Fabricators of steel girders and frames need long fillet welds on both flanks of a piece that no operator can follow for a full shift. They want a travelling welding gantry with two hanging six-axis arms, and a headstock that turns the girder: eighteen axes moving as one under a single control. It must also pass over the headstock to a second workplace, so that one end can be loaded while the other is welded.

Each machine is built to order for one customer, 20 a year in all. It is a premium product that runs two shifts in spatter, dust and heat. It stands on an ordinary hall floor under a crane, and people must reach its equipment safely. The maker is a small machine builder with fabrication, machining and assembly shops, and the usual suppliers of castings, mouldings, printed parts, heat treatment, electronics and drives.

| Need | Target or limit |
|---|---|
| Load on each arm | 8 kg with torch, 6 kg of it at the wire's tip |
| Reach of each arm to its wrist | 1.25 m |
| Travel along, across (each arm), vertical | 9.5, 2.4, 1.3 m |
| Speed along, across, vertical | 10, 20, 10 m/min |
| Repeatability at the wire | 0.5 mm |
| Clear width for the work, above 0.9 m | 4.2 m |
| Girder | 4 t, half on the headstock (20 kN); centre of mass up to 100 mm off axis; 4 rpm |
| Girder axis, to suit the customer's tailstock | 1,655 mm above floor |
| Hall space, arms folded | 16 x 7.5 m, 6 m high |
| Mass on the floor | 21 t |
| Welding | two 500 A arcs, 60% duty, 1.2 mm wire |
| Supply | 400 V, 100 A; 64 kW |
| Standards | ISO 14122 for access; IEC 60204-1, stop category 1 |

**Design reasoning**

## What the girder asks of the frame

The clear width of 4.2 m sets the gauge. I put the middles of the two floor beds 5,000 mm apart and make the columns 280 wide, which leaves 4,720 between their faces. The worst case for the frame is both arms near the middle of the span. A mast with its arm, feeder and wire comes to about 500 kg, and its carriage adds about 210 kg. I therefore count 7 kN for each, 14 kN together.

## A portal on two beds

A beam held from one side would leave the other side open for loading. But one 7 kN mast, 4.2 m out on my beam section, sags it by FL³/3EI = 1.1 mm. The portal, with both masts in mid-span, sags by FL³/48EI = 0.23 mm. The portal wins, at the price of a second bed.

Each leg has two columns on one saddle. The guide blocks lie from y = 60 to 1,080, so they resist the pull of the masts in front and of the deck behind. Six size 45 blocks carry each saddle. A gantry of about 7 t puts some 6 kN on average on each of the twelve, well inside their 77.6 kN rating. Even the whole 69 kN on one block would stay below it.

## A beam that resists twist

The masts hang 562 mm in front of the beam's centre, so twist matters as much as sag. An open section of the same 12 mm plate has about a thousandth of the torsional stiffness of a closed one. I weld a box 470 high and 450 deep. Its torsion constant is 1.08 x 10⁹ mm⁴. The 7.9 kN m in mid-span turns it by 0.0001 rad, about 0.3 mm at a torch 2.5 m below. Seven diaphragms, 700 apart, hold the box square behind the rails.

## Racks for all slides

A screw would whip and sag over 10.6 m, so the long travel gets profile rails and a rack of 10 mm pitch, and the shorter slides take the same. One pinion, of 31.8 mm pitch radius, serves all of them.

- **Along:** each leg has a 2 kW servo and a 40:1 reducer. The reducer's 330 N m gives 330/0.0318 = 10 kN. Accelerating 7 t at 1 m/s² takes 7 kN of the 20 kN available.
- **Across:** a 20:1 reducer gives 5.6 kN, against 1.4 kN for 700 kg at 2 m/s².
- **Vertical:** a 40:1 reducer gives 10 kN against about 5 kN of weight. The brake could hold 22 x 40/0.0318 = 27.7 kN, so the reducer sets the limit.

At 3,000 rpm these ratios allow 15, 30 and 15 m/min. The two legs are synchronised by the control, and each homes on its own dog, which squares the bridge.

Both carriages share one pair of cross rails. Separate tracks would let the arms pass each other, but would put one mast farther from the beam. With shared rails the masts come within 682 mm of each other, and a distance switch on each carriage guards the gap.

## The arms

Complete bought arms are the obvious rival. They bring their own controllers, which works against one control for eighteen axes. I buy the reducers, motors and bearings, and make the links.

The upper arm is 610 long. The wrist lies 620 ahead of the elbow and 50 above it, and the shoulder stands 170 off the first axis. Reach is 170 + 610 + 622 = 1,402 mm.

The 6 kg at the wire acts 487 mm from the wrist axis. With the torch that makes about 33 N m, against 39 N m rated, so this is the tightest joint. With estimated link masses, the shoulder needs about 420 of 550 N m and the elbow about 160 of 240.

The first three axes have cycloidal reducers, whose own bearings carry the next link. The wrist axes have strain wave units. Axes 4 and 5 are driven by belts: this puts the fourth motor beside its axis and leaves the middle free for cables.

Base and turret are sand-cast iron. They do not swing with the shoulder, so their weight does not load the arm's lifting joints. The links beyond are sand-cast A356. Forty of each a year do not repay die-casting tools.

## Turning the girder and bringing 500 A back

A 4 t girder lying 100 mm off axis needs 4,000 x 9.81 x 0.1 = 3.9 kN m. A 3 kW servo, a 70:1 reducer and a 120:18 tooth ring give 5.8 kN m. The pinion sits below the ring, so the bore stays open. The reducer slides 1 mm in its seat, and a jack screw sets the backlash.

Welding current must not cross the bearing's balls. A copper ring on the faceplate runs on two insulated brushes of 50 x 80 mm, one for each arc: 500/40 = 12.5 A/cm².

## Equipment that travels along

With the cabinets on the floor, the supplies of eighteen motors and all the arc leads would have to pass through the long cable chain. I put the control cabinet and both welding sets on a deck behind the beam. Only mains, bus, stop loop, gas and welding returns then use that chain. Its upper run grows to 6.35 m, too long to hang free, so it glides on the lower run and on plastic bars.

The deck makes people climb. It gets a ladder with a back guard and a self-closing gate, and rails 1,100 high to the tube's middle. The rails are separate hoops. With their legs 50 mm apart from middle to middle, only 16 mm would stay clear, where a hand can be trapped; I leave 80 to 90 mm at every gap and corner. The back guard stands 670 mm behind the ladder's rungs. With 120 mm less reach it would miss the 650 mm of ISO 14122-4 by 100 mm. Its four upright bars are less than 300 mm apart.

## Making twenty a year

Frames are sawn tube and laser-cut plate, welded, stress-relieved, and only then milled. Every rail and rack seat therefore carries 3 to 5 mm of stock, and gets a shoulder against which the bought part is pushed; only the second rail of each mast is aligned from the first. Seats longer than our mill's table are made of two bars. Cross rails and racks are butted from shorter lengths, with the joints of the two rails staggered. Arm covers are printed in nylon, as moulds would not pay at this number.

## Assembly and service

The headstock is anchored first. The beds are jacked level, spliced and fitted with rails. Saddles, columns, deck and beam follow, then carriages, masts, arms and cables. A mast comes off the beam with its guides, by screws from the front. It can rest on its upper stop while its motor is changed. Lubricators feed the carriages; the long travel guides are greased by hand.

## Check against the brief

- **Load on the arm:** inside every joint's rating by estimate; to be tested, the wrist bend first.
- **Reach:** met, 1.40 m against 1.25 m.
- **Travel:** met, 10.6, 2.72 and 1.5 m for the 9.5, 2.4 and 1.3 m asked. The arms share the cross travel, so one must give way to the other.
- **Speed:** met by the drives, 10, 20 and 10 m/min.
- **Repeatability:** to be tested. Racks have 0.1 mm of backlash, and the beam's twist changes with the masts' places. Both must be added to the play of the arm's joints and compared with the 0.5 mm before release.
- **Clear width:** met, 4.56 m (4.2 m needed) at the narrowest place, between the head plates of the rear columns.
- **Girder:** torque met, 5.8 against 3.9 kN m; 4 rpm met, as the motor allows 3,000/(70 x 120/18) = 6.4 rpm; the 20 kN on the faceplate is to be load-tested.
- **Axis height:** met, 1,655 mm.
- **Hall space:** met, within 16 x 7.5 m and 6 m high. The gantry sweeps 13.9 m, the width is 6.7 m with ladder and feed box, and a raised mast reaches 5.41 m.
- **Mass:** met by estimate, about 18.5 of 21 t from the parts as drawn; to be weighed.
- **Welding:** sets, torches and brushes are rated for 500 A; duty to be tested.
- **Supply:** 64,000/(1.73 x 400) = 92 A by estimate, at a power factor of one. Below 0.92 it would pass the 100 A, so the power factor of the welding sets and drives must be settled before release; to be measured with both arcs at 500 A.
- **Access:** rail heights met, at the 1,100 mm of ISO 14122-3; gaps between the rail hoops met, 80 to 90 mm where 75 to 120 mm must stay clear; room behind the ladder's rungs met, 670 mm. The rails' strength is to be tested, with 300 N/m on a longest span of 1.35 m, or 405 N.
- **Stops:** a two-channel loop brakes every axis, then removes torque after 0.5 s; to be tested.
- **Surroundings:** guide scrapers, bed aprons and reducer seals keep out spatter and dust, but life over two shifts in heat isn't shown and needs an endurance test.
- **Hall floor:** not shown; the slab's load and the pull on the headstock's anchors must be worked out for the customer's floor.

Three weak spots stay open. The torch hoses have about 1.3 m for the wrist's whole range, but programs must not wind them round the wrist; a trial must set the limits of axes 4 to 6. The A356 links are used as cast, without ageing, which gives up strength. Stress and fatigue at their hubs must be worked out first, and the castings aged if they fall short. Passing over the headstock needs masts up and arms folded: the deck clears the pedestal by 565 mm, but a raised corner of the faceplate by only 358 mm, and the hanging hoses need a trial.

design.py (build123d, millimetres) builds the pieces and their assembly, and ends with product, the parts list, where each made piece names the folder of its shop programs. Part 1 of 6:

FILE: design.py
"""Travelling welding gantry with two inverted six-axis arms and a headstock: 18 axes.

x runs along the beam, y along the rails, z up. y = 0 is the front face of the front columns and of the beam.
"""
import math
from bisect import bisect
from collections import defaultdict, namedtuple
from contextlib import contextmanager, nullcontext
from functools import partial
from itertools import accumulate

from build123d import *


# ---------------------------------------------------------------- standards and machined features
CLEAR = {3: 3.4, 4: 4.5, 5: 5.5, 6: 6.6, 8: 9, 10: 11, 12: 13.5, 16: 17.5, 20: 22}  # ISO 273, medium
COUNTERBORE = {3: 6.5, 4: 8, 5: 10, 6: 11, 8: 15, 10: 18, 12: 20, 16: 26}  # DIN 974
PITCH = {3: 0.5, 4: 0.7, 5: 0.8, 6: 1, 8: 1.25, 10: 1.5, 12: 1.75, 16: 2, 18: 1, 20: 2.5}  # ISO 261; M18 x 1 is the sensor thread
CAP_HEAD = {3: (5.5, 2.5), 4: (7, 3), 5: (8.5, 4), 6: (10, 5), 8: (13, 6), 10: (16, 8), 12: (18, 10), 16: (24, 14), 20: (30, 17)}  # ISO 4762: head, key
RUN_OUT, DRILL_POINT = 3, 118  # pitches drilled past a blind thread; degrees
LEAD_IN, PLAY, STOCK, SKIM = 0.5, 0.05, 3, 8  # chamfer of a fit; running play; machining stock; height cleared over a machined face
PILOT_PLAY, WIDE_PLAY = 0.03, 0.1  # of a motor's or reducer's pilot; of the slewing ring's
FACING, DATUM = 5, 2  # what is milled off a welded seat or a cut plate; height of the edge that guide blocks are set against
REAM_RUN_OUT = 1  # drilled past a blind reamed hole
HEX_NUT = {12: (18, 10.8), 16: (24, 14.8)}  # ISO 4032: across flats, height
WAYS = {"+x": Vector(1, 0, 0), "-x": Vector(-1, 0, 0), "+y": Vector(0, 1, 0), "-y": Vector(0, -1, 0), "+z": Vector(0, 0, 1), "-z": Vector(0, 0, -1)}
ON, UNDER = (Align.CENTER, Align.CENTER, Align.MIN), (Align.CENTER, Align.CENTER, Align.MAX)
LEFT, RIGHT = -1, 1
HANDS = {LEFT: "left", RIGHT: "right"}
MIDDLE = (0, 0)

Holes = namedtuple("Holes", "side spots d depth thread blind sink fit", defaults=[False])
Seat = namedtuple("Seat", "side spot d depth cored inner fit")
Flat = namedtuple("Flat", "side spot length width")
Track = namedtuple("Track", "side along spot far depth")


def spot(side, level, point):
    """A point of the face that looks toward side; point holds the other two coordinates, in the order x, y, z."""
    k = "xyz".index(side[1])
    return Vector(*point[:k], level, *point[k:])


def drilled(side, level, points, d, depth):
    return Holes(side, [spot(side, level, p) for p in points], d, depth, 0, False, 0)


def cleared(side, level, points, thread, depth, sink=0):
    """Clearance holes for screws, counterbored sink deep."""
    return Holes(side, [spot(side, level, p) for p in points], CLEAR[thread], depth, thread, False, sink)


def tapped(side, level, points, thread, depth, blind=False):
    return Holes(side, [spot(side, level, p) for p in points], thread, depth, thread, blind, 0)


def reamed(side, level, points, d, depth, blind=False):
    """H7 holes for dowels and gauge pins."""
    return Holes(side, [spot(side, level, p) for p in points], d, depth, 0, blind, 0, True)


def bored(side, level, centre, d, depth, inner=None, cored=None, fit=False):
    """A round seat. cored: the opening that the blank has; inner: the opening in the seat's floor; a fit is H7, with a lead-in."""
    cored = d - 2 * STOCK - 2 if cored is None else cored
    return Seat(side, spot(side, level, centre), d, depth, cored, cored if inner is None else inner, fit)


def faced(side, level, centre, d, inner=0):
    return Seat(side, spot(side, level, centre), d, 0, d, inner, False)


def skimmed(side, level, centre, length, width):
    return Flat(side, spot(side, level, centre), length, width)


def planed(side, level, along, corner, far, depth):
    """A face between two corners, milled depth into the blank by passes that run out along one axis; what stays beside it is a shoulder."""
    return Track(side, along, spot(side, level, corner), spot(side, level, far), depth)


def planed_over(side, level, size, depth, centre=MIDDLE):
    low, *_, high = corners(*size[:2], centre)
    return planed(side, level, "+x" if size[0] >= size[1] else "+y", low, high, depth)


def raw(section):
    """The bar from which a seat of this section is milled."""
    return section[0], section[1] + FACING


def grid(us, vs):
    return [(u, v) for u in us for v in vs]


def corners(du, dv, centre=MIDDLE):
    return grid((centre[0] - du / 2, centre[0] + du / 2), (centre[1] - dv / 2, centre[1] + dv / 2))


def row(count, pitch, centre=0):
    return [centre + (k - (count - 1) / 2) * pitch for k in range(count)]


def polar(radius, degrees, centre=MIDDLE):
    return centre[0] + radius * math.cos(math.radians(degrees)), centre[1] + radius * math.sin(math.radians(degrees))


def circle(d, count, centre=MIDDLE, start=None):
    return [polar(d / 2, (180 / count if start is None else start) + 360 * k / count, centre) for k in range(count)]


# ---------------------------------------------------------------- bought drive parts
Guide = namedtuple("Guide", "name width height waist screw sink top gap block body flange length steel along across thread deep kg_m grams")
GUIDE_45 = Guide("profile rail and carriage 45, with end seals and scrapers, 77.6 kN", 45, 38, 33, 12, 17, 70, 9.5, 86, 86, 20, 139, 97, 60, 60, 12, 20, 10.4, 2700)
GUIDE_35 = Guide("profile rail and carriage 35, flanged, with end seals and scrapers, 49.5 kN", 34, 29, 25, 8, 12, 48, 7.5, 100, 68, 18, 112, 80, 62, 82, 10, 18, 6.3, 1560)
RACK_FACE, RACK_BACK, RACK_SCREW_LINE, RACK_KG_M = 29, 26, 14, 5.9  # module 3 section; the back and the screws from the pitch line
TOOTH_PITCH, ADDENDUM, DEDENDUM, PRESSURE_ANGLE, BACKLASH = 10, 3, 4, 20, 0.1
PINION_TEETH = 20
PINION_R = PINION_TEETH * TOOTH_PITCH / 2 / math.pi

Servo = namedtuple("Servo", "name frame flange pilot pcd screw shaft reach stator brake encoder socket grams")
SERVO_130 = Servo("AC servo motor 130 frame, 400 V 2 kW, 9.5 N m, 3000 rpm, with 24 V spring brake of 12 N m and absolute encoder", 130, 13, 110, 145, 8, 22, 55, 165, 50, 35, 24, 12000)
SERVO_130L = Servo("AC servo motor 130 frame, 400 V 3 kW, 14.3 N m, 3000 rpm, with 24 V spring brake of 16 N m and absolute encoder", 130, 13, 110, 145, 8, 22, 55, 215, 50, 35, 24, 16000)
SERVO_155 = Servo("AC servo motor 155 frame, 400 V 2 kW, 9.5 N m, 3000 rpm, with 24 V spring brake of 22 N m and absolute encoder", 155, 14, 130, 165, 10, 32, 58, 160, 50, 35, 24, 16000)
SERVO_100 = Servo("AC servo motor 100 frame, 400 V 1.8 kW, 5.7 N m, 5000 rpm, with 24 V spring brake and absolute encoder", 100, 11, 95, 115, 8, 19, 32, 110, 35, 25, 18, 6000)
SERVO_80 = Servo("AC servo motor 80 frame, 400 V 750 W, 2.4 N m, 5000 rpm, with 24 V spring brake and absolute encoder", 80, 9, 70, 90, 6, 16, 35, 90, 35, 25, 14, 3200)
SERVO_60 = Servo("AC servo motor 60 frame, 400 V 400 W, 1.27 N m, 6000 rpm, with 24 V spring brake and absolute encoder", 60, 8, 50, 70, 5, 14, 32, 70, 32, 23, 12, 1700)
SERVO_40 = Servo("AC servo motor 40 frame, 400 V 150 W, 0.48 N m, 8000 rpm, with 24 V spring brake, absolute encoder and flying lead with plug", 40, 5, 30, 46, 4, 8, 25, 52, 26, 18, 3, 700)
SERVO_SPIGOT = 3
KEYS = {8: (3, 1.2), 14: (5, 2), 16: (5, 2), 19: (6, 2.5), 22: (6, 2.5), 32: (10, 3), 42: (4, 1.5)}  # DIN 6885: shaft, key width and stand
SPLINES = {32: (1.25, 24), 50: (2, 24)}  # DIN 5480: shaft, module and teeth; the flanks are drawn straight

Planet = namedtuple("Planet", "name label ratio servo flange holes screw pilot body length shaft reach grams")
PLANET_40 = Planet("planetary reducer 120, 40 to 1, 330 N m, 3 arcmin, sealed, splined shaft W32", "Planetary 40", 40, SERVO_130, (130, 200, 16), (90, 164), 10, 110, 120, 170, 32, 75, 11000)
PLANET_20 = Planet("planetary reducer 120, 20 to 1, 330 N m, 3 arcmin, sealed, splined shaft W32, motor flange 155", "Planetary 20", 20, SERVO_155, (130, 204, 16), (90, 176), 10, 110, 126, 180, 32, 75, 12500)
PLANET_LIFT = PLANET_20._replace(name="planetary reducer 120, 40 to 1, 330 N m, 3 arcmin, sealed, splined shaft W32, motor flange 155", label="Lift planetary", ratio=40)
PLANET_70 = Planet("planetary reducer 180, 70 to 1, 1100 N m, 3 arcmin, sealed, splined shaft W50", "Planetary 70", 70, SERVO_130L, (190, 270, 20), (140, 226), 16, 160, 180, 230, 50, 90, 32000)
END_SCREW, END_WASHER = 10, (12, 3)  # they clamp a splined pinion to its shaft's shoulder: thread; the washer over the shaft's diameter, and its thickness

# Flange seat on z = 0; the body goes depth into the housing, the output face stands at out; the input lies offset from the axis.
Reducer = namedtuple("Reducer", "name ratio od flange pcd count screw body depth floor out hub hub_pcd hub_count hub_screw bore offset grams")
RV_A1 = Reducer("cycloidal reducer with centre tube 50 x 44, 120 to 1, 490 N m, with angular contact bearings and lip seal", 120, 222, 20, 204, 8, 8, 182, 38, 18, 56, 150, 116, 6, 10, 50, 72, 14600)
RV_A2 = Reducer("cycloidal reducer 60 with offset input, 121 to 1, 600 N m, with angular contact bearings and lip seal", 121, 183, 20, 167, 8, 8, 150, 24, 14, 46, 120, 80, 10, 10, 30, 52, 8900)
RV_A3 = Reducer("cycloidal reducer 25, 126 to 1, 245 N m, with angular contact bearings and lip seal", 126, 133, 16, 122, 8, 6, 108, 24, 4, 38, 88, 56, 8, 8, 26, 0, 3800)
WAVE_A4 = Reducer("sealed strain wave reducer, hollow unit 32, 50 to 1, 76 N m, with crossed roller bearing for 580 N m", 50, 142, 15, 128, 12, 5, 114, 27, 4, 27, 96, 57, 12, 5, 42, 0, 4100)
WAVE_A5 = Reducer("sealed strain wave reducer, high-torque unit 20, 80 to 1, 44 N m, with crossed roller bearing", 80, 84, 7, 74, 6, 3, 64, 10, 4, 20, 54, 40, 8, 4, 14, 0, 750)
WAVE_A6 = Reducer("sealed strain wave reducer, slim unit 20, 50 to 1, 17 N m, with crossed roller bearing and motor flange", 50, 70, 7, 62, 6, 3, 54, 28, 8, 20, 42, 34, 8, 3, 20, 0, 950)
CYCLOIDS, HUB_DOWEL = (RV_A1, RV_A2, RV_A3), 20  # their grease is shut in by the housing; length of the pin in each hub
OUTPUT_BEARING, SEAL = (-6, 5, 14), (6, 4)  # bore, race and outside over the hub's diameter; the seal's outside over it, and its width
A6_MOTOR_HOLES = [tapped("-z", -WAVE_A6.depth, circle(SERVO_40.pcd, 4), SERVO_40.screw, WAVE_A6.floor)]
SHAFT_SEALS, SEAL_SPARE = {30: (47, 7), 35: (52, 7), 50: (72, 8)}, 0.5  # DIN 3760 A: shaft, bore and width; the seat is so much deeper
O_RING, O_RING_GROOVE, O_RING_Z = 2, (1.5, 2.7), -10  # cord; depth and width of its groove in a reducer's pilot, and its place
SLEEVES, GEAR_D = {SERVO_100: 35, SERVO_80: 30}, {RV_A1: 28, RV_A2: 28, RV_A3: 24}  # an input gear's ground sleeve over the motor's shaft; its solid, toothed nose
A1_CABLE_BORE, A1_TUBE, A4_CABLE_BORE, A4_STUB, A5_STUB = 44, 11, 29, 25, 14
GREASE_PLUG = (8, 14, 3)  # thread; diameter and height of the head
BELT_PITCH, BELT_W, BELT_T, BELT_LINE, PULLEY_W = 3, 9, 1.2, 0.38, 13  # HTD 3M; the teeth are left off
A4_TEETH, A5_TEETH = (40, 60), (26, 36)
A4_CENTRES, A5_CENTRES = 104.5, 150  # belts of 360 and 393
BELT_TAKE_UP, WASHER = 1.5, (4.3, 9, 0.8)  # each belt's motor slides so far under its screws, to tension the belt; ISO 7089 M4
Chain = namedtuple("Chain", "radius fixed moving drop arched", defaults=[0, False])  # the runs; the moving one drops onto the fixed one and glides, or arches down to its end
CHAIN_SLOPE, CHAIN_BACK_BEND, CHAIN_ARCH = 25, 500, 0.8  # where it drops; the share of an arched run that is cambered
CHAIN_W, CHAIN_H, CHAIN_SIDE, CHAIN_TAB, CHAIN_BAR, CHAIN_SCREWS, CHAIN_END_T = 140, 50, 10, 50, 6, 90, 8
CHAIN_END_HOLES = [tapped("+z", CHAIN_H / 2 + CHAIN_END_T, grid([0], row(2, CHAIN_SCREWS)), 6, CHAIN_END_T)]
RING_TERMINAL_BARE_HOLE = 8.4  # hole in the palm
RING_TERMINAL_BARE_B = 14  # palm width
RING_TERMINAL_BARE_T = 2  # palm thickness
RING_TERMINAL_BARE_L = 34  # length overall
RING_TERMINAL_BARE_TUBE = 9  # tube diameter
RING_TERMINAL_BARE_INNER = 7  # tube bore
RING_TERMINAL_BARE_BARREL = 13  # tube length for the crimp
BUMPER, BUMPER_STUD = (50, 30), (10, 16)
OVERRUN = 12  # left before the bumpers at the ends of a mast's range, and between the carriages
SENSOR, SENSOR_NUT, SENSOR_GAP, DOG, TRAVEL_DOG = (18, 85), (24, 4), 4, (20, 60, 25), (20, 300, 60)
TRIP = SENSOR[0] / 2  # so far past the end of a slide's range its dog reaches the sensor's middle


def rail_holes(guide, count, pitch):
    return cleared("+z", guide.height, grid(row(count, pitch), [0]), guide.screw, guide.height, guide.sink)


def block_holes(guide):
    return tapped("+z", guide.top, corners(guide.along, guide.across), guide.thread, guide.deep)


def rack_holes(count, pitch):
    return cleared("+z", RACK_FACE, grid(row(count, pitch), [RACK_SCREW_LINE]), 8, RACK_FACE, 9)


def servo_holes(servo):
    return cleared("-z", -servo.flange, circle(servo.pcd, 4), servo.screw, servo.flange)


def planet_holes(planet):
    return [cleared("-z", -planet.flange[2], corners(*planet.holes), planet.screw, planet.flange[2]), tapped("-z", -planet.length, circle(planet.servo.pcd, 4), planet.servo.screw, 20)]


def shaft_end_holes(planet):
    return [tapped("+z", planet.reach - 2, [MIDDLE], END_SCREW, 22)]


def reducer_holes(unit):
    return [cleared("+z", unit.flange, circle(unit.pcd, unit.count), unit.screw, unit.flange), tapped("+z", unit.out, circle(unit.hub_pcd, unit.hub_count), unit.hub_screw, 2 * unit.hub_screw + 2)]


def hub_pin(unit, side, level, depth, centre=MIDDLE, blind=False):
    return reamed(side, level, [polar(unit.hub_pcd / 2, 0, centre)], unit.hub_screw - 2, depth, blind)


def chain_holes(chain):
    radius, fixed, *_ = chain
    return cleared("+z", CHAIN_BAR - radius - CHAIN_H / 2, grid([-fixed - CHAIN_TAB / 2], row(2, CHAIN_SCREWS)), 6, CHAIN_BAR)


def chain_landing(chain):
    """Where the slope of a gliding chain leaves its bend, and where it meets the moving run."""
    x, z = polar(chain.radius, 90 + CHAIN_SLOPE)
    level = chain.radius - chain.drop
    return (x, z), (x - (z - level) / math.tan(math.radians(CHAIN_SLOPE)), level)


def cabinet_holes(size):
    return cleared("+z", 6, corners(size[0] - 80, size[1] + 40), 8, 6)


# ---------------------------------------------------------------- beds (x from the bed's middle, + outboard)
GAUGE = 5000
FOOT_PITCH, X_SCREW_PITCH = 770, 105
LONG, SHORT = 6, 3  # feet under a middle and an end section
SEAT_SCREWS, SEAT_BARS = {"long": 22, "short": 19}, {LONG: ("short", "long"), SHORT: ("short",)}  # a seat that is longer than the mill's table is two bars
SEAT_LENGTH = {bar: count * X_SCREW_PITCH for bar, count in SEAT_SCREWS.items()}
SECTION = {feet: sum(SEAT_LENGTH[bar] for bar in bars) for feet, bars in SEAT_BARS.items()}
BED_Y, BED_LENGTH = 2440, 2 * sum(SECTION.values())
SECTIONS = [(SHORT, -SECTION[LONG] - SECTION[SHORT] / 2), (LONG, -SECTION[LONG] / 2), (LONG, SECTION[LONG] / 2), (SHORT, SECTION[LONG] + SECTION[SHORT] / 2)]
FLOOR_PAD, PAD_ANCHORS = (700, 320, 25), corners(640, 270)
BED_FOOT, FOOT_SPAN, FOOT_SLIDE = (630, 220, 15), 530, 20  # slots let a bed be set to gauge; the screw between them jacks it level
FOOT_SCREWS, FOOT_JACKS, JACK_LENGTH = corners(FOOT_SPAN, 110), grid(row(2, FOOT_SPAN), [0]), 35
BED_TUBE = (360, 160, 16)
BED_BOTTOM = FLOOR_PAD[2] + BED_FOOT[2]
BED_MID, BED_TOP = BED_BOTTOM + BED_TUBE[1] / 2, BED_BOTTOM + BED_TUBE[1]
X_RAIL_SEAT, X_RACK_SEAT = (70, 25), (35, 50)  # all seats of rails and racks are milled, with their shoulders, after welding and stress relief
X_RAIL_SCREWS, X_RACK_SCREWS = (24, X_SCREW_PITCH), (12, X_SCREW_PITCH)
X_RAILS, X_RAIL_LENGTH, X_RACK_LENGTH = row(2, 270), math.prod(X_RAIL_SCREWS), math.prod(X_RACK_SCREWS)
X_RAIL_LENGTHS, X_RACKS = row(5, X_RAIL_LENGTH), row(9, X_RACK_LENGTH)  # butted, and never over a joint of the bed
SPLICE_LUG, SPLICE_Z, SPLICE_SCREWS, SPLICE_DOWEL = (70, 100, 25), 116, row(2, 64), (12, 40)
APRON, APRON_T, SHEET_GAP = [(182, 176), (285, 176), (285, 148)], 3, 6
APRON_BRACKET, APRON_SCREW_X, APRON_PITCH = (90, 40, 12), 245, 880
APRON_BRACKET_X, APRON_UNDER = (BED_TUBE[0] + APRON_BRACKET[0]) / 2, APRON[0][1] - APRON_T / 2
DRIP_STRIP, DRIP_X = (120, 2), -36
SLEEPER, SLEEPER_LENGTH, SLEEPER_Z = (40, 40, 6), 540, 78
TRAY_T = 3
X_TRAY, X_TRAYS = [(-98.5, 95), (-98.5, 1.5), (98.5, 1.5), (98.5, 95)], (-620, -405)
X_TROUGH, TROUGH_PORT, TROUGH_PORT_Y = [(-78.5, 106), (-78.5, 1.5), (78.5, 1.5), (78.5, 106)], (300, 104), 1330  # it guides both runs of the chain; the cables come up through its floor
GLIDE_BAR, GLIDE_LENGTH, GLIDE_SCREWS, GLIDE_GAP = (20, 40), 1825, row(3, 800), 0.2  # they carry the moving run ahead of the fixed one
GLIDE_BARS, GLIDE_X, GLIDE_Z = {LONG: (600, -1230), SHORT: (80,)}, X_TROUGH[-1][0] - (TRAY_T + GLIDE_BAR[0]) / 2, TRAY_T + CHAIN_H - GLIDE_BAR[1] / 2
TRAY_Z = SLEEPER_Z + SLEEPER[1] / 2
BED_CAP, END_STOP = (360, 160, 20), (300, 290, 25)
X_RANGE = (-3500, 7100)
X_CHAIN_BEND, X_CHAIN_ANCHOR, X_CHAIN_R, TOW_Y = 4925, 2 * FOOT_PITCH, 225, 300  # y of the bend; the sleeper that anchors it, from its section's middle; y of the moving end
X_CHAIN = Chain(X_CHAIN_R, X_CHAIN_BEND - BED_Y - SECTIONS[1][1] - X_CHAIN_ANCHOR - CHAIN_TAB / 2, X_CHAIN_BEND - TOW_Y - CHAIN_TAB / 2, 2 * X_CHAIN_R - CHAIN_H - GLIDE_GAP)


def stations(feet):
    """Where drip strips, sleepers and trays are fastened along a section: midway between feet."""
    return row(3, 2 * FOOT_PITCH) if feet == LONG else row(2, FOOT_PITCH)


def seat_cuts(seat, bar, shoulder, thread, depth):
    top, end = seat[1] - raw(seat)[1] / 2, SEAT_LENGTH[bar] / 2
    return [planed("+z", top, "+y", (-seat[0] / 2, -end), (shoulder, end), FACING), tapped("+z", top, grid([0], row(SEAT_SCREWS[bar], X_SCREW_PITCH)), thread, depth, depth < seat[1])]


FLOOR_PAD_HOLES = [tapped("+z", FLOOR_PAD[2], FOOT_SCREWS, 20, FLOOR_PAD[2]), cleared("+z", FLOOR_PAD[2], PAD_ANCHORS, 16, FLOOR_PAD[2])]
FOOT_SLOTS = cleared("+z", BED_FOOT[2], FOOT_SCREWS, 20, BED_FOOT[2])
BED_FOOT_HOLES = [tapped("+z", BED_FOOT[2], FOOT_JACKS, 20, BED_FOOT[2])]
BED_EARTH = tapped("-x", -BED_TUBE[0] / 2, [(1630, -40)], 8, BED_TUBE[2])
BED_TUBE_HOLES = {n: [tapped("+z", BED_TUBE[1] / 2, grid([DRIP_X], stations(n)), 6, BED_TUBE[2]), *[BED_EARTH] * (n == LONG)] for n in SECTION}
RAIL_SEAT_CUTS = {bar: seat_cuts(X_RAIL_SEAT, bar, GUIDE_45.width / 2, GUIDE_45.screw, X_RAIL_SEAT[1]) for bar in SEAT_SCREWS}
RACK_SEAT_CUTS = {bar: seat_cuts(X_RACK_SEAT, bar, RACK_BACK - RACK_SCREW_LINE, 8, 18) for bar in SEAT_SCREWS}
SPLICE_LUG_HOLES = [cleared("+z", SPLICE_LUG[2], grid([0], SPLICE_SCREWS), 16, SPLICE_LUG[2]), reamed("+z", SPLICE_LUG[2], [MIDDLE], SPLICE_DOWEL[0], SPLICE_LUG[2])]
APRON_HOLES = {n: [cleared("+z", APRON_UNDER + APRON_T, grid([APRON_SCREW_X], row(n - 1, APRON_PITCH)), 6, APRON_T)] for n in SECTION}
APRON_BRACKET_HOLES = [tapped("+z", APRON_BRACKET[2], [(APRON_SCREW_X - APRON_BRACKET_X, 0)], 6, APRON_BRACKET[2])]
DRIP_STRIP_HOLES = {n: [cleared("+z", DRIP_STRIP[1], grid([0], stations(n)), 6, DRIP_STRIP[1])] for n in SECTION}
TRAY_SCREW_X = 82
TRAY_HOLES = {n: [cleared("+z", TRAY_T, grid([TRAY_SCREW_X], stations(n)), 6, TRAY_T)] for n in SECTION}
TROUGH_HOLES = {n: [cleared(side, s * (X_TROUGH[-1][0] + TRAY_T / 2), [(bar + y, GLIDE_Z) for bar, y in grid(GLIDE_BARS[n], GLIDE_SCREWS)], 6, TRAY_T) for side, s in (("+x", 1), ("-x", -1))] for n in SECTION}
ANCHOR_TRAY_HOLES = [*TROUGH_HOLES[LONG], cleared("+z", TRAY_T, grid(row(2, CHAIN_SCREWS), [X_CHAIN_ANCHOR]), 6, TRAY_T)]
GLIDE_BAR_HOLES = [tapped("+x", GLIDE_BAR[0] / 2, grid(GLIDE_SCREWS, [0]), 6, GLIDE_BAR[0])]
SLEEPER_X = -(BED_TUBE[0] + SLEEPER_LENGTH) / 2
SLEEPER_HOLES = [tapped("+z", SLEEPER[1] / 2, [(x - SLEEPER_X, 0) for x in (X_TRAYS[1] + TRAY_SCREW_X, *row(2, CHAIN_SCREWS, X_TRAYS[0]))], 6, SLEEPER[2])]
END_STOP_RISE, BUMPER_Z = 80, 310
BED_CAP_HOLES = [tapped("+z", BED_CAP[2], grid(row(2, 200), [0]), 16, BED_CAP[2])]
END_STOP_HOLES = [cleared("+z", END_STOP[2], grid(row(2, 200), [-END_STOP_RISE]), 16, END_STOP[2]), tapped("-z", 0, [(0, BUMPER_Z - BED_MID - END_STOP_RISE)], 10, END_STOP[2])]

# ---------------------------------------------------------------- saddles and columns
PLATE_T = 30  # every plate that carries a gantry reducer
SADDLE, SADDLE_Y = (440, 1420, PLATE_T), 610
SADDLE_Z = BED_TOP + X_RAIL_SEAT[1] + GUIDE_45.top
X_BLOCKS, X_DRIVE_Y, X_SENSOR = (60, 390, 1080), 695, (78, 790)
MANIFOLD, MANIFOLD_X = (80, 24, 10), -100
HOOD, HOOD_W, HOOD_T, HOOD_Y = [(-150, 1), (-115, 1), (-115, 520), (0, 520)], 320, 2, 705
HOOD_SCREWS = (270, 240)
COLUMN_W, COLUMN_WALL, END_PLATE = 280, 14, 25
FRONT_COLUMN, REAR_COLUMN = (450, 2950), (280, 2405)  # depth, length
FRONT_Y, REAR_Y = FRONT_COLUMN[0] / 2, 1080
COLUMN_Z = SADDLE_Z + PLATE_T + END_PLATE
FRONT_MID, REAR_MID = COLUMN_Z + FRONT_COLUMN[1] / 2, COLUMN_Z + REAR_COLUMN[1] / 2
FRONT_FOOT, FRONT_FOOT_SCREWS = (440, 630, END_PLATE), [*grid(row(3, 185), row(2, 550)), *grid(row(2, 370), [0])]
REAR_FOOT, REAR_SCREWS = (440, 400, END_PLATE), corners(370, 320)
FRONT_HEAD, FRONT_HEAD_SCREWS = (400, 590, END_PLATE), corners(310, 526)
COLUMN_DOWEL, FOOT_DOWELS, HEAD_DOWELS = (12, 40), [(-185, 100), (185, 100)], grid([0], row(2, 526))
CABLE_WAY, CABLE_HOLE, LOOP_R = 140, 80, 280
OUTRIGGER_Z, OUTRIGGER, OUTRIGGER_LENGTH = 1355, (110, 110, 6), 330
OUTRIGGER_FLANGE, OUTRIGGER_SCREWS = (190, 190, 15), corners(150, 150)
BUFFER, BUFFER_PLATE = (140, 140), (186, 186, 10)
SCANNER, SCANNER_AT, STATION_SCREWS = (90, 100, 130), 120, 124
STOP_STATION, COLUMN_STOP_Z = (72, 72, 60), 1600
STRUT_Z, STRUT, STRUT_FLANGE, STRUT_SCREWS = 1710, (140, 140, 6), (250, 240, 15), grid(row(2, 196), row(3, 95))
STRUT_LENGTH = REAR_Y - REAR_COLUMN[0] / 2 - FRONT_COLUMN[0] - 2 * STRUT_FLANGE[2]
TOW_ARM, TOW_Z = (50, 50, 5), 450
TOW_FLANGE, TOW_SCREWS = (80, 140, 10), grid([0], row(2, 100))
X_CHAIN_X, X_CHAIN_Z = GAUGE / 2 + X_TRAYS[0], TRAY_Z + TRAY_T + CHAIN_H / 2 + X_CHAIN_R
X_CHAIN_TOP = X_CHAIN_Z + X_CHAIN_R - X_CHAIN.drop + CHAIN_H / 2 + CHAIN_END_T
BRACKET_T = 6
TOW_BRACKET, TOW_BRACKET_W = [(-70, BRACKET_T / 2), (77, BRACKET_T / 2), (77, TOW_Z + 40 - X_CHAIN_TOP)], 100
TOW_LENGTH = (GAUGE - COLUMN_W) / 2 - TOW_FLANGE[2] - X_CHAIN_X - TOW_BRACKET[1][0] - BRACKET_T / 2

# ---------------------------------------------------------------- deck
DECK_BEAM, DECK_FRONT, DECK_DEPTH = (150, 150, 9), 940, 1530  # with a walkway behind the cabinets
DECK_PAD_Z = COLUMN_Z + REAR_COLUMN[1] + END_PLATE
DECK_MID = DECK_PAD_Z + END_PLATE + DECK_BEAM[1] / 2
DECK_T, DECK_LENGTH, DECK_X = 10, 4920, 180
DECK_END, DECK_END_PLATE = DECK_X + DECK_LENGTH / 2, (DECK_DEPTH, DECK_BEAM[1], 12)
DECK_Y, DECK_Z = DECK_FRONT + DECK_DEPTH / 2, DECK_MID + DECK_BEAM[1] / 2 + DECK_T
JOISTS = row(5, GAUGE / 4)
TIE_LENGTH = DECK_FRONT - FRONT_COLUMN[0] - STRUT_FLANGE[2]
DUCT_H, DUCT_T, DUCT_LENGTH, DUCT_X, DUCT_Y = 165, 2, 2100, 1220, 1090
DUCT = [(145, DUCT_T / 2), (115, DUCT_T / 2), (115, DUCT_H - DUCT_T / 2), (85, DUCT_H - DUCT_T / 2)]  # one wall
DUCT_LID = [(-119, DUCT_H - 18), (-119, DUCT_H + DUCT_T / 2), (119, DUCT_H + DUCT_T / 2), (119, DUCT_H - 18)]
HANDRAIL, HANDRAIL_H, RAIL_POST_T, HOOP_GAP, RAIL_FOOT = (34, 3), 1090, 20, 114, (48, 48, 10)  # the gap lies between the middles of neighbouring legs; 80 stays clear, so that no hand is trapped
HOOPS = {"Handrail": (1860, HANDRAIL_H, 140), "Long handrail": (2434, HANDRAIL_H, 140), "Front rail": (1160, HANDRAIL_H, 140), "End rail": (456, HANDRAIL_H, 100), "Corner rail": (206, HANDRAIL_H, 70)}  # span, height, radius
KNEE_RAIL, KNEE_Z, TOE_BOARD, GUARD_FLATS = (6, 50), 590, (6, 100), {"long": 4560, "end": 1120, "short": 550, "corner": 304}
RAIL_LEFT, RAIL_RIGHT, RAIL_FRONT, RAIL_REAR, RAIL_POSTS = -2005, 2615, 1260, 2440, (-1400, 1200, 2300)
RAIL_BREAK = 8  # the legs beside it stand between the cables that pass under the front rail
RAIL_MIDDLE = (RAIL_LEFT + RAIL_RIGHT) / 2, (RAIL_FRONT + RAIL_REAR) / 2
GATE, GATE_BAR, GATE_PIN, GATE_HINGE, GATE_TAB = (470, 300, RAIL_FOOT[2] + HANDRAIL_H), 25, 16, (660, 860), (50, 4)  # width, bottom and top; section; heights of the hinge; the striker's overlap and thickness
GATE_SPRING, GATE_LEAF, GATE_SWING = (22, 3.5, 16, 4.5, 32), (16, 44, 4), 90  # coil, wire, turns, pitch, legs; the leaves that they press on: from, to, thickness
GATE_OFFSET = GATE_LEAF[1]  # from its post to its pin
LADDER_Y, LADDER_FOOT, STILE, RUNG, RUNG_LENGTH, RUNG_PITCH, RUNGS = 1830, 275, (60, 30, 3), (30, 30, 3), 470, 295, 10
STILE_LENGTH, LADDER_W = DECK_Z + 100 - LADDER_FOOT, RUNG_LENGTH + 2 * STILE[1]
LADDER_HOOP, LADDER_HOOPS = (240, 1160, 260, 90), row(2, LADDER_W + HANDRAIL[0], LADDER_Y)  # span, height over its foot, drop below it, radius of its return to the stile
BACK_GUARD, BACK_GUARD_REACH, BACK_GUARD_Z, GUARD_BARS = (6, 40), 540, (-80, 1080), (-81, -27, 27, 81)  # bent flats behind the climber; the angles of their upright bars
LADDER_BRACKET, LADDER_SCREWS = (LADDER_W, 100, 8), corners(380, 50)
LADDER_STAY, STAY_Z, STAY_SCREWS = (1090, 60, DECK_END_PLATE[2] + LADDER_BRACKET[2]), 720, row(2, 100, REAR_Y)
STAY_Y = LADDER_Y + (LADDER_W - LADDER_STAY[0]) / 2
LADDER_X = DECK_END + LADDER_STAY[2] + STILE[0] / 2
LADDER_HOOP_END, BACK_GUARD_R = LADDER_X - STILE[0] / 2 - RAIL_RIGHT, (LADDER_W + BACK_GUARD[0]) / 2 + HANDRAIL[0]
GUARD_BAR_LENGTH = BACK_GUARD_Z[1] - BACK_GUARD_Z[0] + BACK_GUARD[1]
CONTROL_CABINET, CONTROL_AT, CONTROL_TURN, DECK_STOP_Z = (560, 720, 1460), (1120, 1625), -90, 1100  # its door opens outboard, toward the ladder
WELDING_SET, WELDING_AT, WELDING_TURN = (350, 560, 850), [(-1280, 1625), (-905, 1625)], 0  # they face the walkway
DECK_UNITS = [("Control cabinet", CONTROL_CABINET, Pos(*CONTROL_AT, DECK_Z) * Rot(0, 0, CONTROL_TURN)), *(("Welding set", WELDING_SET, Pos(*p, DECK_Z) * Rot(0, 0, WELDING_TURN)) for p in WELDING_AT)]
GLAND_PLATE_X, DECK_EARTH = CONTROL_AT[0] - CONTROL_CABINET[1] / 2, (560, 1470)

SADDLE_ENDS = row(2, SADDLE[1], SADDLE_Y)
SADDLE_FACES = [planed_over("+z", PLATE_T, SADDLE, FACING - DATUM, (0, SADDLE_Y)),  # one row of blocks lies against its edge; the other has room to follow its rail
                *(planed("-z", 0, "+y", (s * (X_RAILS[1] - GUIDE_45.block / 2 - room), SADDLE_ENDS[0]), (s * SADDLE[0] / 2, SADDLE_ENDS[1]), DATUM) for s, room in ((1, 0), (-1, 1)))]
SADDLE_HOLES = [cleared("+z", PLATE_T, [p for c in grid(X_RAILS, X_BLOCKS) for p in corners(GUIDE_45.across, GUIDE_45.along, c)], GUIDE_45.thread, PLATE_T, 14),
                tapped("+z", PLATE_T, [*((x, y + FRONT_Y) for x, y in FRONT_FOOT_SCREWS), *((x, y + REAR_Y) for x, y in REAR_SCREWS)], 20, PLATE_T + DATUM),
                tapped("+z", PLATE_T, corners(*PLANET_40.holes[::-1], (0, X_DRIVE_Y)), PLANET_40.screw, PLATE_T + DATUM),
                tapped("+z", PLATE_T, corners(*HOOD_SCREWS[::-1], (0, HOOD_Y)), 6, 12, True), tapped("+z", PLATE_T, [(s * X_SENSOR[0], X_SENSOR[1]) for s in HANDS], SENSOR[0], PLATE_T + DATUM),
                tapped("-y", SADDLE_ENDS[0], grid(row(2, MANIFOLD[0] - 16, MANIFOLD_X), [PLATE_T / 2]), 6, 12, True),
                reamed("+z", PLATE_T, [(x, y + column) for column in (FRONT_Y, REAR_Y) for x, y in FOOT_DOWELS], COLUMN_DOWEL[0], PLATE_T),
                bored("+z", PLATE_T, (0, X_DRIVE_Y), PLANET_40.pilot, PLATE_T + DATUM, fit=True)]
MANIFOLD_HOLES = [cleared("+z", MANIFOLD[2], grid(row(2, MANIFOLD[0] - 16), [0]), 6, MANIFOLD[2])]
HOOD_HOLES = [cleared("+z", HOOD_T, corners(*HOOD_SCREWS)[:2], 6, HOOD_T)]
LOW_PORT_Z, HIGH_PORT_Z = 700, 3085
FRONT_COLUMN_HOLES = [tapped("-y", -FRONT_Y, [(x, z + OUTRIGGER_Z - FRONT_MID) for x, z in OUTRIGGER_SCREWS], 12, COLUMN_WALL),
                      tapped("+y", FRONT_Y, [(x, z + level - FRONT_MID) for level in (STRUT_Z, DECK_MID) for x, z in STRUT_SCREWS], 12, COLUMN_WALL),
                      drilled("+y", FRONT_Y, [(0, z - FRONT_MID) for z in (LOW_PORT_Z + 250, HIGH_PORT_Z)], CABLE_HOLE, COLUMN_WALL)]
TOWING_COLUMN_HOLES = [*FRONT_COLUMN_HOLES, tapped("-x", -COLUMN_W / 2, [(TOW_Y - FRONT_Y, TOW_Z + z - FRONT_MID) for _, z in TOW_SCREWS], 10, COLUMN_WALL),
                       drilled("-x", -COLUMN_W / 2, [(-40, LOW_PORT_Z - FRONT_MID)], CABLE_HOLE, COLUMN_WALL)]
REAR_COLUMN_HOLES = [tapped("+y", REAR_COLUMN[0] / 2, [(x, z + OUTRIGGER_Z - REAR_MID) for x, z in OUTRIGGER_SCREWS], 12, COLUMN_WALL),
                     tapped("-y", -REAR_COLUMN[0] / 2, [(x, z + STRUT_Z - REAR_MID) for x, z in STRUT_SCREWS], 12, COLUMN_WALL),
                     tapped("+y", REAR_COLUMN[0] / 2, grid([0], row(2, STATION_SCREWS, COLUMN_STOP_Z - REAR_MID)), 6, COLUMN_WALL)]
FRONT_FOOT_CUTS = [cleared("+z", END_PLATE, FRONT_FOOT_SCREWS, 20, END_PLATE + FACING), reamed("+z", END_PLATE, FOOT_DOWELS, COLUMN_DOWEL[0], END_PLATE), planed_over("-z", 0, FRONT_FOOT, FACING)]
REAR_FOOT_CUTS = [cleared("+z", END_PLATE, REAR_SCREWS, 20, END_PLATE + FACING), FRONT_FOOT_CUTS[1], planed_over("-z", 0, REAR_FOOT, FACING)]
DECK_PAD_CUTS = [tapped("+z", END_PLATE, REAR_SCREWS, 20, END_PLATE + FACING), REAR_FOOT_CUTS[-1]]
REAR_HEAD_CUTS = [cleared("-z", 0, REAR_SCREWS, 20, END_PLATE + FACING), planed_over("+z", END_PLATE, REAR_FOOT, FACING)]
FRONT_HEAD_CUTS = [tapped("+z", END_PLATE + FACING, FRONT_HEAD_SCREWS, 20, END_PLATE + FACING), reamed("+z", END_PLATE, HEAD_DOWELS, COLUMN_DOWEL[0], END_PLATE), planed_over("+z", END_PLATE, FRONT_HEAD, FACING)]
BEAM_PAD_CUTS = [cleared("+z", END_PLATE, FRONT_HEAD_SCREWS, 20, END_PLATE + FACING), FRONT_HEAD_CUTS[1], planed_over("-z", 0, FRONT_HEAD, FACING)]
OUTRIGGER_HOLES = [tapped("+x", OUTRIGGER[0] / 2, grid([0], row(2, STATION_SCREWS, SCANNER_AT - OUTRIGGER_LENGTH / 2)), 6, OUTRIGGER[2])]
OUTRIGGER_FLANGE_HOLES = [cleared("+z", OUTRIGGER_FLANGE[2], OUTRIGGER_SCREWS, 12, OUTRIGGER_FLANGE[2])]
BUFFER_FLANGE_HOLES = [tapped("+z", OUTRIGGER_FLANGE[2], OUTRIGGER_SCREWS, 12, OUTRIGGER_FLANGE[2])]
BUFFER_HOLES = [cleared("+z", BUFFER_PLATE[2], OUTRIGGER_SCREWS, 12, BUFFER_PLATE[2])]
SCANNER_HOLES = [cleared("+z", 6, grid([0], row(2, STATION_SCREWS)), 6, 6)]
STRUT_FLANGE_HOLES = [cleared("+z", STRUT_FLANGE[2], STRUT_SCREWS, 12, STRUT_FLANGE[2])]
TOW_FLANGE_HOLES = [cleared("+z", TOW_FLANGE[2], TOW_SCREWS, 10, TOW_FLANGE[2])]
TOW_BRACKET_HOLES = [cleared("+z", BRACKET_T, grid(row(2, CHAIN_SCREWS), [0]), 6, BRACKET_T)]
DUCT_SCREWS, LID_SCREWS = (268, 1900), grid(row(2, 192), row(4, 620))
DUCT_HOLES = [cleared("+z", DUCT_T, corners(*DUCT_SCREWS)[2:], 6, DUCT_T), tapped("+z", DUCT_H, LID_SCREWS[4:], 4, DUCT_T)]
DUCT_LID_HOLES = [cleared("+z", DUCT_H + DUCT_T, LID_SCREWS, 4, DUCT_T)]
DECK_END_HOLES = [tapped("+z", DECK_END_PLATE[2], [(LADDER_Y - DECK_Y + u, v) for u, v in LADDER_SCREWS], 12, DECK_END_PLATE[2])]
LADDER_BRACKET_HOLES = [cleared("+z", LADDER_BRACKET[2], LADDER_SCREWS, 12, LADDER_BRACKET[2])]
LADDER_STAY_HOLES = [cleared("+z", LADDER_STAY[2], [(y - STAY_Y, 0) for y in STAY_SCREWS], 12, LADDER_STAY[2])]
LADDER_COLUMN_HOLES = [*REAR_COLUMN_HOLES, tapped("+x", COLUMN_W / 2, [(y - REAR_Y, STAY_Z - REAR_MID) for y in STAY_SCREWS], 12, COLUMN_WALL)]
CONTROL_CABINET_HOLES = [tapped("-x", -CONTROL_CABINET[0] / 2, grid([0], row(2, STATION_SCREWS, DECK_STOP_Z)), 6, 10)]
DECK_PLATE_HOLES = [tapped("+z", DECK_T, [p for s in HANDS for p in corners(*DUCT_SCREWS[::-1], (s * DUCT_X, DUCT_Y - DECK_Y))], 6, DECK_T),
                    tapped("+z", DECK_T, [tuple((Pos(0, -DECK_Y, 0) * place * Pos(p)).position)[:2] for _, size, place in DECK_UNITS for p in cabinet_holes(size).spots], 8, DECK_T),
                    tapped("+z", DECK_T, [(DECK_EARTH[0], DECK_EARTH[1] - DECK_Y)], 8, DECK_T)]

# ---------------------------------------------------------------- beam
BEAM_LENGTH, BEAM_H, BEAM_D, BEAM_T = 5280, 470, 450, 12
BEAM_Z = COLUMN_Z + FRONT_COLUMN[1] + 2 * END_PLATE
BEAM_MID, BEAM_TOP = BEAM_Z + BEAM_H / 2, BEAM_Z + BEAM_H
DIAPHRAGMS, DIAPHRAGM_T, DIAPHRAGM_BORE = row(7, 700), 10, 240
Y_RAILS, Y_RAIL_SEAT, Y_SCREW_PITCH = (3475, 3765), (56, 11), 80
Y_LONG_SCREWS, Y_SHORT_SCREWS = (37, Y_SCREW_PITCH), (15, Y_SCREW_PITCH)  # each rail is a matched, butt-jointed pair of lengths
Y_LONG_RAIL, Y_SHORT_RAIL = math.prod(Y_LONG_SCREWS), math.prod(Y_SHORT_SCREWS)
Y_RAIL_LENGTH, Y_RAIL_SCREWS = Y_LONG_RAIL + Y_SHORT_RAIL, (Y_LONG_SCREWS[0] + Y_SHORT_SCREWS[0], Y_SCREW_PITCH)
Y_RACK_Z, Y_RACK_SEAT, Y_RACK_SCREWS = 3572, (35, 14), (14, 100)
Y_RACK_LENGTH = math.prod(Y_RACK_SCREWS)
Y_RACKS = row(3, Y_RACK_LENGTH)  # matched lengths that end in the middle of a tooth gap, butted clear of the seat's joint
Y_RACK_SEAT_SCREWS = (len(Y_RACKS) * Y_RACK_SCREWS[0], Y_RACK_SCREWS[1])
DRIP_LEDGE, LEDGE_LENGTH, LEDGE_SCREWS = [(-54, 19.5), (-36, 1.5), (-1.5, 1.5), (-1.5, 50)], 2280, grid(row(4, 700), [35])  # two lengths keep the guides' grease off the work
LEDGES = row(2, LEDGE_LENGTH + 2)
STOP_BLOCK, Y_STOP_X, Y_STOP_Z, STOP_SCREWS = (70, 120, 100), 2200, 3605, [*corners(40, 84), (20, 0)]
Y_TRAY, Y_TRAY_LENGTH, Y_CHAIN_Y = [(-138.5, 80), (-138.5, 1.5), (138.5, 1.5), (138.5, 80)], BEAM_LENGTH / 2 - 2, 200
TRAY_PORT, TRAY_PORT_X, TRAY_PORT_Z = (176, 46), 330, 44  # where the cables come in through the tray's rear wall
MAST_X = {LEFT: -1140, RIGHT: 875}
Y_OUT = 1700  # farthest place of a mast from the middle
Y_CHAIN_R, Y_CHAIN_DROP, Y_CHAIN_RUNS, Y_CHAIN_FIXED, Y_CHAIN_MOVING = 125, 80, 1770, 750, 110  # both straights together; the fixed end from the beam's middle, the moving end from the mast
Y_CHAIN_BEND = {s: (Y_CHAIN_RUNS + Y_CHAIN_FIXED + abs(x) + Y_CHAIN_MOVING) / 2 for s, x in MAST_X.items()}
Y_CHAIN = {s: Chain(Y_CHAIN_R, bend - Y_CHAIN_FIXED, bend - abs(MAST_X[s]) - Y_CHAIN_MOVING, Y_CHAIN_DROP, True) for s, bend in Y_CHAIN_BEND.items()}
Y_CHAIN_Z = BEAM_TOP + TRAY_T + CHAIN_H / 2 + Y_CHAIN_R
Y_CHAIN_TOP = Y_CHAIN_Z + Y_CHAIN_R - Y_CHAIN_DROP + CHAIN_H / 2 + CHAIN_END_T

def cross_seat_cuts(seat, screws, shoulder):
    """Rails rest on their shoulders; the rack is pressed up against its own."""
    top, end = seat[1] - raw(seat)[1] / 2, math.prod(screws) / 4  # each seat is two bars, for the mill's table
    return [planed("+z", top, "+x", (-end, -math.copysign(seat[0] / 2, shoulder)), (end, shoulder), FACING), tapped("+z", top, grid(row(screws[0] // 2, screws[1]), [0]), 8, seat[1])]


BEAM_FRONT_HOLES = [tapped("+z", BEAM_T, [(s * (Y_STOP_X + u), Y_STOP_Z - BEAM_MID + v) for s in HANDS for u, v in STOP_SCREWS], 10, BEAM_T), tapped("+z", BEAM_T, [(x + u, v - BEAM_H / 2) for x in LEDGES for u, v in LEDGE_SCREWS], 6, BEAM_T)]
DRIP_LEDGE_HOLES = [cleared("-x", -TRAY_T, LEDGE_SCREWS, 6, TRAY_T)]
CROSS_RAIL_SEAT_CUTS = cross_seat_cuts(Y_RAIL_SEAT, Y_RAIL_SCREWS, -GUIDE_35.width / 2)
CROSS_RACK_SEAT_CUTS = cross_seat_cuts(Y_RACK_SEAT, Y_RACK_SEAT_SCREWS, RACK_BACK - RACK_SCREW_LINE)
STOP_BLOCK_HOLES = [cleared("+z", STOP_BLOCK[2] / 2, STOP_SCREWS, 10, STOP_BLOCK[2], 11), tapped("-x", -STOP_BLOCK[0] / 2, [(0, 25)], 10, 20, True)]
CROSS_TRAY_SCREWS = corners(210, 2200)
CROSS_TRAY_HOLES = [cleared("+z", TRAY_T, CROSS_TRAY_SCREWS, 6, TRAY_T), cleared("+z", TRAY_T, grid(row(2, CHAIN_SCREWS), [Y_CHAIN_FIXED - CHAIN_TAB / 2 - BEAM_LENGTH / 4]), 6, TRAY_T)]
BEAM_TOP_HOLES = [tapped("+z", BEAM_T, [(s * (BEAM_LENGTH / 4 + p.Y), Y_CHAIN_Y - BEAM_D / 2 + p.X) for s in HANDS for holes in CROSS_TRAY_HOLES for p in holes.spots], 6, BEAM_T)]

# ---------------------------------------------------------------- carriages (u from the mast's middle, + outboard; v from the plate's lower edge)
CARRIAGE_IN, CARRIAGE_OUT, CARRIAGE_Z, CARRIAGE_H = 232, 404, 3420, 440
HORN, HORN_V = (305, 60), Y_RAILS[1] - CARRIAGE_Z  # it carries the bumper between the carriages
Y_ACROSS = Y_OUT - 2 * (HORN[0] + BUMPER[1]) - OVERRUN  # how far a mast goes past the middle, with the other at its far end
CARRIAGE_BACK = -Y_RAIL_SEAT[1] - GUIDE_35.top
CARRIAGE_FRONT = CARRIAGE_BACK - PLATE_T
Y_BLOCKS, Y_DRIVE, Y_SENSOR = row(2, 360), (335, Y_RACK_Z - PINION_R - CARRIAGE_Z), (370, 266)
SPACING_PLATE, SPACING_V, SPACING_SENSOR, SPACING_REACH = (75, 90, 8), 200, (40, 22), 50  # each carriage's distance switch looks at the blank half of the other's plate
RISER, RISER_DOWELS, LIFT_DOWEL = (264, 366, 65), [(-116, 24), (116, 342)], (10, 30)
RISER_Y = CARRIAGE_FRONT - RISER[2] / 2
Z_RAILS, Z_BLOCKS = row(2, 106), (58, 306)
Z_DRIVE_Z = 3840
LIFT_PLATE, LIFT_PLATE_DROP, LIFT_SCREWS, LIFT_DOWELS = (136, 430, PLATE_T), 105, (130, 215, 290), (160, 260)  # screws and dowels below the drive's axis
MAST, MAST_LENGTH, MAST_SEAT = (240, 200, 10), 2200, (180, 35)
MAST_SEAT_Y = CARRIAGE_FRONT - RISER[2] - GUIDE_35.top
MAST_BACK = MAST_SEAT_Y - MAST_SEAT[1]
MAST_Y = MAST_BACK - MAST[1] / 2
Z_RACK_SHOULDER = 9  # it backs the rack, and keeps it clear of the seat's 6 mm fillet weld
Z_RACK_U, Z_RACK_Y = MAST_SEAT[0] / 2 - STOCK, MAST_BACK + Z_RACK_SHOULDER + RACK_BACK
Z_DRIVE_Y = Z_RACK_Y + PINION_R
SENSOR_PLATE, Z_SENSOR = (140, 116, 8), (MAST_SEAT_Y - DOG[0] / 2, Z_DRIVE_Z - sum(LIFT_SCREWS[1:]) / 2)  # on the riser's inboard side
MAST_Z = {LEFT: 2020, RIGHT: 2045}  # underside of the foot flange
Z_LOWEST, Z_STROKE = 1685, 1500
MAST_FLANGE, MAST_FLANGE_R, MAST_CAP_T, BASE_SCREWS = (280, 310, 20), 34, 6, (260, 210)
BASE_DOWELS, BASE_DOWEL = [(135, 74), (-135, -74)], (10, 30)
Z_RAIL_LENGTH, Z_RAIL_MID, Z_RAIL_SCREWS = 1940, 1170, (24, 80)
Z_RACK_LENGTH, Z_RACK_MID, Z_RACK_SCREWS = 1620, 1410, (16, 100)
Z_RACK_DOWELS, RACK_DOWEL = row(2, 1400), (8, 40)
MAST_MID, MAST_SEAT_LENGTH, MAST_SEAT_MID = MAST_FLANGE[2] + MAST_LENGTH / 2, 2100, Z_RAIL_MID
MAST_STOPS = row(2, Z_STROKE + RISER[1] + 2 * (OVERRUN + BUMPER[1]) + STOP_BLOCK[0], CARRIAGE_Z + RISER[1] / 2 - Z_LOWEST - Z_STROKE / 2)  # the mast rests on the upper one while its motor is changed
Z_CHAIN_U, Z_CHAIN_R, Z_CHAIN_RUNS, Z_CHAIN_FIXED, Z_CHAIN_MOVING = -240, 150, 905, 4030, 1722  # the fixed end above the floor, the moving end above the mast's foot
Z_CHAIN_BEND = {s: (Z_CHAIN_RUNS + Z_CHAIN_FIXED + z + Z_CHAIN_MOVING) / 2 for s, z in MAST_Z.items()}
Z_CHAIN = {s: Chain(Z_CHAIN_R, bend - Z_CHAIN_FIXED, bend - MAST_Z[s] - Z_CHAIN_MOVING) for s, bend in Z_CHAIN_BEND.items()}
Z_CHAIN_Y = CARRIAGE_BACK - CHAIN_H / 2 - Z_CHAIN_R
Z_CHAIN_FRONT = Z_CHAIN_Y - Z_CHAIN_R - CHAIN_H / 2 - CHAIN_END_T
LAP_V = CARRIAGE_H - 18  # screws of what laps the carriage's back
CHAIN_POST = [(CARRIAGE_BACK + BRACKET_T / 2, CARRIAGE_H - 36), (CARRIAGE_BACK + BRACKET_T / 2, Y_CHAIN_TOP + BRACKET_T / 2 - CARRIAGE_Z), (280, Y_CHAIN_TOP + BRACKET_T / 2 - CARRIAGE_Z)]
CHAIN_POST_W, CHAIN_POST_U, CHAIN_POST_SCREWS, POST_WINDOW = 420, -100, (-200, -60, 80), (120, 64, 3905 - CARRIAGE_Z)
POST_TONGUE = (20, Y_CHAIN_MOVING)  # above the lift chain's end the post narrows to this strip, which tows the cross chain
CHAIN_ARM, CHAIN_ARM_W, CHAIN_ARM_V = [(BRACKET_T / 2, 90), (BRACKET_T / 2, BRACKET_T / 2), (195, BRACKET_T / 2)], 70, 1535
CHAIN_PLATE = (CHAIN_W, 222, BRACKET_T)
LUBE_PLATE, LUBE_U, LUBE_V, LUBE_SCREWS = (160, 132, BRACKET_T), 386, 504, (326, 386)
LUBE_PUMP, LUBE_AXIS = (96, 28), (0, 68)  # diameter and height; where it stands before its plate
GREASE_TANK = [(0, 28), (50, 28), (66, 38, 12), (66, 112, 40), (16, 114), (16, 120, 3), (0, 120)]
FEEDER_PLATE, FEEDER_PLATE_V, FEEDER_PLATE_SCREWS = (196, 560, 8), 370, corners(160, 520)
FEEDER, FEEDER_V, FEEDER_OUTLET, FEEDER_HEAD = (130, 240, 150), 245, 100, (116, 64, 96)  # the head holds the wire straightener and takes the leads
SPOOL_CASE, SPOOL_V, SPOOL_LEAN, SPOOL_HOLDER = (316, 124), 578, 9, (170, 70, 22)  # each case is swivelled outward on its holder
SPOOL_SOCKET, SPOOL_SPIGOT, SPOOL_LOCK = 64, 40, (8, 16, 14)  # a screw in the socket bears on the floor of a slot in the case's spigot: thread, length, height
SPOOL_SLOT = (3, 8.2, 50)  # it keeps the case captive, and lets it swivel: depth, width, degrees


def carriage_faces(hand):
    """The band that is left on the back rests on the lower blocks."""
    ends, datum = (-hand * HORN[0], hand * CARRIAGE_OUT), Y_RAILS[0] - CARRIAGE_Z + GUIDE_35.block / 2
    return [planed(side, level, "+x", *zip(ends, heights), depth) for side, level, heights, depth in (("+z", PLATE_T, (0, CARRIAGE_H), FACING - DATUM), ("-z", 0, (0, datum), DATUM), ("-z", 0, (datum + 140, CARRIAGE_H), DATUM))]


def carriage_holes(hand):
    drive, inward = (hand * Y_DRIVE[0], Y_DRIVE[1]), "-x" if hand == RIGHT else "+x"
    return [cleared("+z", PLATE_T, [p for u, z in grid(Y_BLOCKS, Y_RAILS) for p in corners(GUIDE_35.along, GUIDE_35.across, (u, z - CARRIAGE_Z))], GUIDE_35.thread, PLATE_T + DATUM, 12),
            cleared("+z", PLATE_T, Z_BLOCK_SCREWS, GUIDE_35.thread, PLATE_T), tapped("+z", PLATE_T, corners(*PLANET_20.holes, drive), PLANET_20.screw, PLATE_T + DATUM),
            tapped("+z", PLATE_T, [(hand * u, LAP_V) for u in (*CHAIN_POST_SCREWS, *LUBE_SCREWS)], 8, PLATE_T),
            tapped("+z", PLATE_T, [(hand * Y_SENSOR[0], Y_SENSOR[1])], SENSOR[0], PLATE_T), reamed("+z", PLATE_T, RISER_DOWELS, LIFT_DOWEL[0], PLATE_T),
            tapped(inward, -hand * HORN[0], [(HORN_V, PLATE_T / 2)], BUMPER_STUD[0], 20, True),
            tapped(inward, -hand * CARRIAGE_IN, [(SPACING_V + p.Y, PLATE_T / 2) for p in SPACING_PLATE_HOLES[0].spots], 6, 14, True),
            bored("+z", PLATE_T, drive, PLANET_20.pilot, PLATE_T + DATUM, fit=True)]


def lift_plate_holes(hand):
    return [cleared("+z", PLATE_T, [(hand * (RISER_Y - Z_DRIVE_Y), -drop) for drop in LIFT_SCREWS], 12, PLATE_T),
            reamed("+z", PLATE_T, [(hand * (RISER_Y - Z_DRIVE_Y), -drop) for drop in LIFT_DOWELS], LIFT_DOWEL[0], PLATE_T),
            tapped("+z", PLATE_T, corners(*PLANET_LIFT.holes), PLANET_LIFT.screw, PLATE_T), bored("+z", PLATE_T, MIDDLE, PLANET_LIFT.pilot, PLATE_T, fit=True)]


def chain_post_holes(hand):
    """In the post's own frame: x along the rails, y = -hand * u."""
    return [cleared("+x", CARRIAGE_BACK + BRACKET_T, [(-hand * u, LAP_V) for u in CHAIN_POST_SCREWS], 8, BRACKET_T),
            cleared("+z", Y_CHAIN_TOP + BRACKET_T - CARRIAGE_Z, grid(row(2, CHAIN_SCREWS, Y_CHAIN_Y), [-hand * (Y_CHAIN_MOVING - CHAIN_TAB / 2)]), 6, BRACKET_T),
            tapped("-x", CARRIAGE_BACK, grid(row(2, CHAIN_SCREWS, -hand * Z_CHAIN_U), [Z_CHAIN_FIXED - CHAIN_TAB / 2 - CARRIAGE_Z]), 6, BRACKET_T)]


def mast_seat_cuts(hand):
    (half, back), end, outward = (size / 2 for size in raw(MAST_SEAT)), MAST_SEAT_LENGTH / 2, "+x" if hand == RIGHT else "-x"
    face, screw_line, rack = back - FACING, Z_RACK_Y - RACK_SCREW_LINE - MAST_BACK - back, Z_RACK_MID - MAST_SEAT_MID
    return [planed("+y", face, "+z", (Z_RAILS[0] - GUIDE_35.width / 2, -end), (half, end), FACING), planed(outward, hand * Z_RACK_U, "+z", (Z_RACK_SHOULDER - back, -end), (back, end), STOCK),
            tapped("+y", face, grid(Z_RAILS, row(*Z_RAIL_SCREWS)), 8, 16, True), tapped("+y", face, [(x, stop + s * v - MAST_SEAT_MID) for s, stop in zip((-1, 1), MAST_STOPS) for v, x in STOP_SCREWS], 10, MAST_SEAT[1]),
            tapped(outward, hand * Z_RACK_U, grid([screw_line], row(*Z_RACK_SCREWS, rack)), 8, 18, True), reamed(outward, hand * Z_RACK_U, [(screw_line, rack + v) for v in Z_RACK_DOWELS], RACK_DOWEL[0], 16, True)]


def mast_holes(hand):
    return [tapped("-y", -MAST[1] / 2, [(x, v + FEEDER_PLATE_V - MAST_MID) for x, v in FEEDER_PLATE_SCREWS], 8, MAST[2]),
            tapped("-x" if hand == RIGHT else "+x", -hand * MAST[0] / 2, [(Z_CHAIN_FRONT - MAST_Y + p.Z, CHAIN_ARM_V - MAST_MID) for p in CHAIN_ARM_HOLES[0].spots], 8, MAST[2])]


Z_BLOCK_SCREWS = [p for c in grid(Z_RAILS, Z_BLOCKS) for p in corners(GUIDE_35.across, GUIDE_35.along, c)]
RISER_BLANK = (RISER[0] + 2 * STOCK, RISER[1], RISER[2] + FACING)
